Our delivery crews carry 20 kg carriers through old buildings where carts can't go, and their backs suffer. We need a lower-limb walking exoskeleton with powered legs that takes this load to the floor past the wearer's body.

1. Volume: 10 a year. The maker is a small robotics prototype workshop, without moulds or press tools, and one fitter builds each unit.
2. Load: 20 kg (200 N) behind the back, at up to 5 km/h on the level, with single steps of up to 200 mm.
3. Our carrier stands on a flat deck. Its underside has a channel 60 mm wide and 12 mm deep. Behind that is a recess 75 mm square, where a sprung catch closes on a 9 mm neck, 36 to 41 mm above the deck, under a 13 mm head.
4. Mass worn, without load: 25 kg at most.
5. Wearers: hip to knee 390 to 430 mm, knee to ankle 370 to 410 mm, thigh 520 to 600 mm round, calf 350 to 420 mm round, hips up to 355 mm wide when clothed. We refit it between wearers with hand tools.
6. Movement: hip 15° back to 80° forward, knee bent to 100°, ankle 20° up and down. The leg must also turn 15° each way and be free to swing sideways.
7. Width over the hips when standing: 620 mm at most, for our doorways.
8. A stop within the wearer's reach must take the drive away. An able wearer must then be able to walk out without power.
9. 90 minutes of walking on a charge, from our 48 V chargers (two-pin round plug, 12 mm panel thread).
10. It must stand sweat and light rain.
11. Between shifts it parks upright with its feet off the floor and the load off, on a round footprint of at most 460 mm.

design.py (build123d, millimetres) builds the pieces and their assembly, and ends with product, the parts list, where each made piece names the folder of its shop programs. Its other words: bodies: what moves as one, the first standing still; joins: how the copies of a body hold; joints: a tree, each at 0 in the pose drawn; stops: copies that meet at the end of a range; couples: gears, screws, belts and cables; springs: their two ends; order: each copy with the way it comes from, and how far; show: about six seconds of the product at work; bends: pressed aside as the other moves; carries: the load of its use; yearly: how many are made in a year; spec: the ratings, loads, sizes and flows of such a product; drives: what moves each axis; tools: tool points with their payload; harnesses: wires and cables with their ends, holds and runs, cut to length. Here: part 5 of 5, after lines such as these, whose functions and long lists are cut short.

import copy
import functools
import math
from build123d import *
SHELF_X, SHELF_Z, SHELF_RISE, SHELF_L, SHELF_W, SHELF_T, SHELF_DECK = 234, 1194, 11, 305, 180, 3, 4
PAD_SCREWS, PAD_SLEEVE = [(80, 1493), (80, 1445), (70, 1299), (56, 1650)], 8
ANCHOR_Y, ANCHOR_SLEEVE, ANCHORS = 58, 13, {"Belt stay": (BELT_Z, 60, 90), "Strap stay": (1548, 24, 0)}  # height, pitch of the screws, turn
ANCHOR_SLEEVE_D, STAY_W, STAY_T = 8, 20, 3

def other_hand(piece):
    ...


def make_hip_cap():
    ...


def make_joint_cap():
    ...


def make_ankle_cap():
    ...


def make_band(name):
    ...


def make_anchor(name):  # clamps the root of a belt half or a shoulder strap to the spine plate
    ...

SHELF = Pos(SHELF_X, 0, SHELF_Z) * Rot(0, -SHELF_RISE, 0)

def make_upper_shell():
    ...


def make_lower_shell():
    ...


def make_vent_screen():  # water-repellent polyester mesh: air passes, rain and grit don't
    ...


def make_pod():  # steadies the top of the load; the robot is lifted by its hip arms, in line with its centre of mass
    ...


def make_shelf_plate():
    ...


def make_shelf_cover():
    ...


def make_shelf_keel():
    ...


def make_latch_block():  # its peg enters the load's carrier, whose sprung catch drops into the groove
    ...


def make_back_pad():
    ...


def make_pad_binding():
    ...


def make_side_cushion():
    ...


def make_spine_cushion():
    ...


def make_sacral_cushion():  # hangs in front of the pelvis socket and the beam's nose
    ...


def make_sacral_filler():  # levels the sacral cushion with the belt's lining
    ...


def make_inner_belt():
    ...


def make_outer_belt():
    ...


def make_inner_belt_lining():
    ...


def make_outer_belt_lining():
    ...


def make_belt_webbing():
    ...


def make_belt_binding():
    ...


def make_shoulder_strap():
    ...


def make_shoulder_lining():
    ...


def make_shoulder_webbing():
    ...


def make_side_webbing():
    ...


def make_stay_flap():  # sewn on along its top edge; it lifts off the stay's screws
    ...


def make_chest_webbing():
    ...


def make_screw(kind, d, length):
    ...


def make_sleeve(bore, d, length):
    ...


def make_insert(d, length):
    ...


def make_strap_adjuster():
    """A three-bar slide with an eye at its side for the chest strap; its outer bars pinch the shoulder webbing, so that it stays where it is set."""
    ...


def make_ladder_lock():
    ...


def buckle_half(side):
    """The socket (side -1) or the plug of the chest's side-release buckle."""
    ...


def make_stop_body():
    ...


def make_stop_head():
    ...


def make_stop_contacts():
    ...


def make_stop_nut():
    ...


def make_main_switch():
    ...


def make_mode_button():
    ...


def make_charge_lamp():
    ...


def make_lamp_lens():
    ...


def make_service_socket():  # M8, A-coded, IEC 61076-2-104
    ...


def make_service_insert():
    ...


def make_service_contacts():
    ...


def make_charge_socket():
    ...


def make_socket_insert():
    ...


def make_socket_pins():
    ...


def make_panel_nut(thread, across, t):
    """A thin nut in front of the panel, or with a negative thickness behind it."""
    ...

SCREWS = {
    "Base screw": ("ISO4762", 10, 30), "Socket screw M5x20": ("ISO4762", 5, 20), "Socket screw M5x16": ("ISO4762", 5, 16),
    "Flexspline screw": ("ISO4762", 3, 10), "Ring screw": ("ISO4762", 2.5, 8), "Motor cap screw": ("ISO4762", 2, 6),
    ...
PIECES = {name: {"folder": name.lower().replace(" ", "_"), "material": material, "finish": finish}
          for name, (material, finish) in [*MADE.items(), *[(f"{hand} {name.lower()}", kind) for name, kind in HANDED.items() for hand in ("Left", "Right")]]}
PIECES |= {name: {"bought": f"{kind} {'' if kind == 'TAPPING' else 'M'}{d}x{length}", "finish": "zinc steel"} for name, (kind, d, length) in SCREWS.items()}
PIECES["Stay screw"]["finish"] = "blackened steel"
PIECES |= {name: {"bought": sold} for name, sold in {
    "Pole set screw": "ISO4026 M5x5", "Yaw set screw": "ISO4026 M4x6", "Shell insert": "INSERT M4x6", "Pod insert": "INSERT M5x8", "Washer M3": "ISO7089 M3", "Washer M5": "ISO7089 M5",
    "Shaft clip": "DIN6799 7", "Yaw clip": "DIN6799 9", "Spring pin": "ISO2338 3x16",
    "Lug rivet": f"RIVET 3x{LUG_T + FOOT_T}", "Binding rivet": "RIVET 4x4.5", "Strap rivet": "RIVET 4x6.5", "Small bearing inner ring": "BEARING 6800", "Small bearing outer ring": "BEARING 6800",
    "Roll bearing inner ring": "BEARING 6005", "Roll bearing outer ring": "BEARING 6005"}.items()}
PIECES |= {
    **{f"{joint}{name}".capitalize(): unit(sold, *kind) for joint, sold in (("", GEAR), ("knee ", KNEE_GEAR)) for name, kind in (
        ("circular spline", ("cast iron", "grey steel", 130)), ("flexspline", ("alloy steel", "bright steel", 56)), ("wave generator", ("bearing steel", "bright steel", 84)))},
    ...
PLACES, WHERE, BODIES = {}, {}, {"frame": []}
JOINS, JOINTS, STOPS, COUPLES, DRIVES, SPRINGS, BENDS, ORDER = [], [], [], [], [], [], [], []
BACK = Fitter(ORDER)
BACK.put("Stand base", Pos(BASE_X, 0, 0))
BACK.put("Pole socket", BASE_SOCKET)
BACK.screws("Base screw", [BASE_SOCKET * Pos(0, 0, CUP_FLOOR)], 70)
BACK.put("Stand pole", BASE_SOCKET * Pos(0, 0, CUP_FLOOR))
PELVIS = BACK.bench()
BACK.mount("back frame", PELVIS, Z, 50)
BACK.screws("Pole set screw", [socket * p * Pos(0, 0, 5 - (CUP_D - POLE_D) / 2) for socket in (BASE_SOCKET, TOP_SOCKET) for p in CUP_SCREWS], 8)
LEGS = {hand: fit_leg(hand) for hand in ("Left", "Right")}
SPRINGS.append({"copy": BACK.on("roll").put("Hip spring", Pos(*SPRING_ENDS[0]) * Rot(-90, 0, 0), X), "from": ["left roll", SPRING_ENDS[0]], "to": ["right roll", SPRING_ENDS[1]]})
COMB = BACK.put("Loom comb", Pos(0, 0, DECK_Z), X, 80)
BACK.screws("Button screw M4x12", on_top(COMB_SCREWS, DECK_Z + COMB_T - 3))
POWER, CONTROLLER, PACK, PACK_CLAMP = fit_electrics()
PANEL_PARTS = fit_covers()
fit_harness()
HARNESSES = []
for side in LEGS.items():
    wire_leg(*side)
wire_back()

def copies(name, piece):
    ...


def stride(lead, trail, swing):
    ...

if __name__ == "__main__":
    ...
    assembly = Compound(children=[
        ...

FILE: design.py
        *copies("Joint cap", make_joint_cap()),  # Joint cap
        *copies("Hip cap", make_hip_cap()),  # Hip cap
        *copies("Pan screw M2x8", make_screw(*SCREWS["Pan screw M2x8"])),  # Pan screw M2x8
        *copies("Ankle cap", make_ankle_cap()),  # Ankle cap
        *copies("Lower shell", make_lower_shell()),  # Lower shell
        *copies("Shell insert", make_insert(4, 6)),  # Shell insert
        *copies("Vent screen", make_vent_screen()),  # Vent screen
        *copies("Stop body", make_stop_body()),  # Stop body
        *copies("Stop head", make_stop_head()),  # Stop head
        *copies("Stop nut", make_stop_nut()),  # Stop nut
        *copies("Stop contacts", make_stop_contacts()),  # Stop contacts
        *copies("Main switch", make_main_switch()),  # Main switch
        *copies("Charge socket", make_charge_socket()),  # Charge socket
        *copies("Socket insert", make_socket_insert()),  # Socket insert
        *copies("Socket pins", make_socket_pins()),  # Socket pins
        *copies("Switch nut", make_panel_nut(16, 18, -3)),  # Switch nut
        *copies("Socket nut", make_panel_nut(12, 14, 2)),  # Socket nut
        *copies("Mode button", make_mode_button()),  # Mode button
        *copies("Mode nut", make_panel_nut(16, 18, -3)),  # Mode nut
        *copies("Charge lamp", make_charge_lamp()),  # Charge lamp
        *copies("Lamp lens", make_lamp_lens()),  # Lamp lens
        *copies("Lamp nut", make_panel_nut(8, 10, -2)),  # Lamp nut
        *copies("Service socket", make_service_socket()),  # Service socket
        *copies("Service insert", make_service_insert()),  # Service insert
        *copies("Service contacts", make_service_contacts()),  # Service contacts
        *copies("Service nut", make_panel_nut(10, 12, -2.5)),  # Service nut
        *copies("Shelf plate", make_shelf_plate()),  # Shelf plate
        *copies("Shelf keel", make_shelf_keel()),  # Shelf keel
        *copies("Shelf cover", make_shelf_cover()),  # Shelf cover
        *copies("Tapping screw", make_screw(*SCREWS["Tapping screw"])),  # Tapping screw
        *copies("Latch block", make_latch_block()),  # Latch block
        *copies("Upper shell", make_upper_shell()),  # Upper shell
        *copies("Pod", make_pod()),  # Pod
        *copies("Pod insert", make_insert(5, 8)),  # Pod insert
        *copies("Washer M5", make_sleeve(5.3, 10, 1)),  # Washer M5
        *copies("Back pad", make_back_pad()),  # Back pad
        *copies("Pad binding", make_pad_binding()),  # Pad binding
        *copies("Side cushion", make_side_cushion()),  # Side cushion
        *copies("Spine cushion", make_spine_cushion()),  # Spine cushion
        *copies("Inner belt", make_inner_belt()),  # Inner belt
        *copies("Outer belt", make_outer_belt()),  # Outer belt
        *copies("Inner belt lining", make_inner_belt_lining()),  # Inner belt lining
        *copies("Outer belt lining", make_outer_belt_lining()),  # Outer belt lining
        *copies("Belt webbing", make_belt_webbing()),  # Belt webbing
        *copies("Belt binding", make_belt_binding()),  # Belt binding
        *copies("Belt hem", make_band("belt_hem")),  # Belt hem
        *copies("Inner belt binding", make_band("inner_belt_binding")),  # Inner belt binding
        *copies("Inner belt hem", make_band("inner_belt_hem")),  # Inner belt hem
        *copies("Belt loop tape", make_band("belt_loop_tape")),  # Belt loop tape
        *copies("Belt hook tape", make_band("belt_hook_tape")),  # Belt hook tape
        *copies("Belt tab", make_band("belt_tab")),  # Belt tab
        *copies("Sacral filler", make_sacral_filler()),  # Sacral filler
        *copies("Sacral cushion", make_sacral_cushion()),  # Sacral cushion
        *copies("Left shoulder strap", make_shoulder_strap()),  # Left shoulder strap
        *copies("Left shoulder lining", make_shoulder_lining()),  # Left shoulder lining
        *copies("Left shoulder webbing", make_shoulder_webbing()),  # Left shoulder webbing
        *copies("Left side tab", make_band("side_tab")),  # Left side tab
        *copies("Ladder lock", make_ladder_lock()),  # Ladder lock
        *copies("Left side webbing", make_side_webbing()),  # Left side webbing
        *copies("Chest webbing", make_chest_webbing()),  # Chest webbing
        *copies("Chest tab", make_band("chest_tab")),  # Chest tab
        *copies("Lifter tab", make_band("lifter_tab")),  # Lifter tab
        *copies("Shoulder tail", make_band("shoulder_tail")),  # Shoulder tail
        *copies("Chest buckle socket", buckle_half(-1)),  # Chest buckle socket
        *copies("Chest buckle plug", buckle_half(1)),  # Chest buckle plug
        *copies("Strap adjuster", make_strap_adjuster()),  # Strap adjuster
        *copies("Right shoulder strap", other_hand(make_shoulder_strap())),  # Right shoulder strap
        *copies("Right shoulder lining", other_hand(make_shoulder_lining())),  # Right shoulder lining
        *copies("Right shoulder webbing", other_hand(make_shoulder_webbing())),  # Right shoulder webbing
        *copies("Right side tab", other_hand(make_band("side_tab"))),  # Right side tab
        *copies("Right side webbing", other_hand(make_side_webbing())),  # Right side webbing
        *copies("Pad sleeve", make_sleeve(3.2, 6, PAD_SLEEVE)),  # Pad sleeve
        *copies("Pad washer", make_sleeve(3.2, 9, 1)),  # Pad washer
        *copies("Stay sleeve", make_sleeve(4.3, ANCHOR_SLEEVE_D, ANCHOR_SLEEVE)),  # Stay sleeve
        *copies("Belt stay", make_anchor("Belt stay")),  # Belt stay
        *copies("Strap stay", make_anchor("Strap stay")),  # Strap stay
        *copies("Stay flap", make_stay_flap()),  # Stay flap
        *copies("Stay screw", make_screw(*SCREWS["Stay screw"])),  # Stay screw
    ])

product = {
    "name": "Load-carrying lower-limb exoskeleton on its stand",
    "yearly": 10,
    "pieces": PIECES, "bodies": BODIES, "joins": JOINS, "joints": JOINTS, "stops": STOPS, "couples": COUPLES, "drives": DRIVES,
    "springs": SPRINGS, "bends": BENDS, "harnesses": HARNESSES, "order": ORDER,
    "tools": [{"on": "Shelf cover-1", "at": list((SHELF * Pos(SHELF_L / 3, 0, SHELF_DECK + 10)).position), "payload_kg": 20}],
    "carries": [{"on": ["Shelf cover-1"], "newtons": 200}],
    "show": [*[{"move": stride(*legs, swing), "seconds": 0.45} for legs in 2 * [("left", "right"), ("right", "left")] for swing in (True, False)],
             {"move": {**stride("left", "right", True), "left hip": 70, "left knee": 90, "left ankle": -20, "left hip yaw": 8, "left ankle roll": 5, "right hip yaw": 4, "right ankle roll": -4}, "seconds": 1.2},
             {"move": {joint["name"]: 0 for joint in JOINTS if "range" in joint}, "seconds": 1.2}],
    "spec": {"grams": 22000 + 23500, "volts": 48},  # the robot's 22 kg is summed piece by piece, with wire; the stand weighs 23.5 kg
}
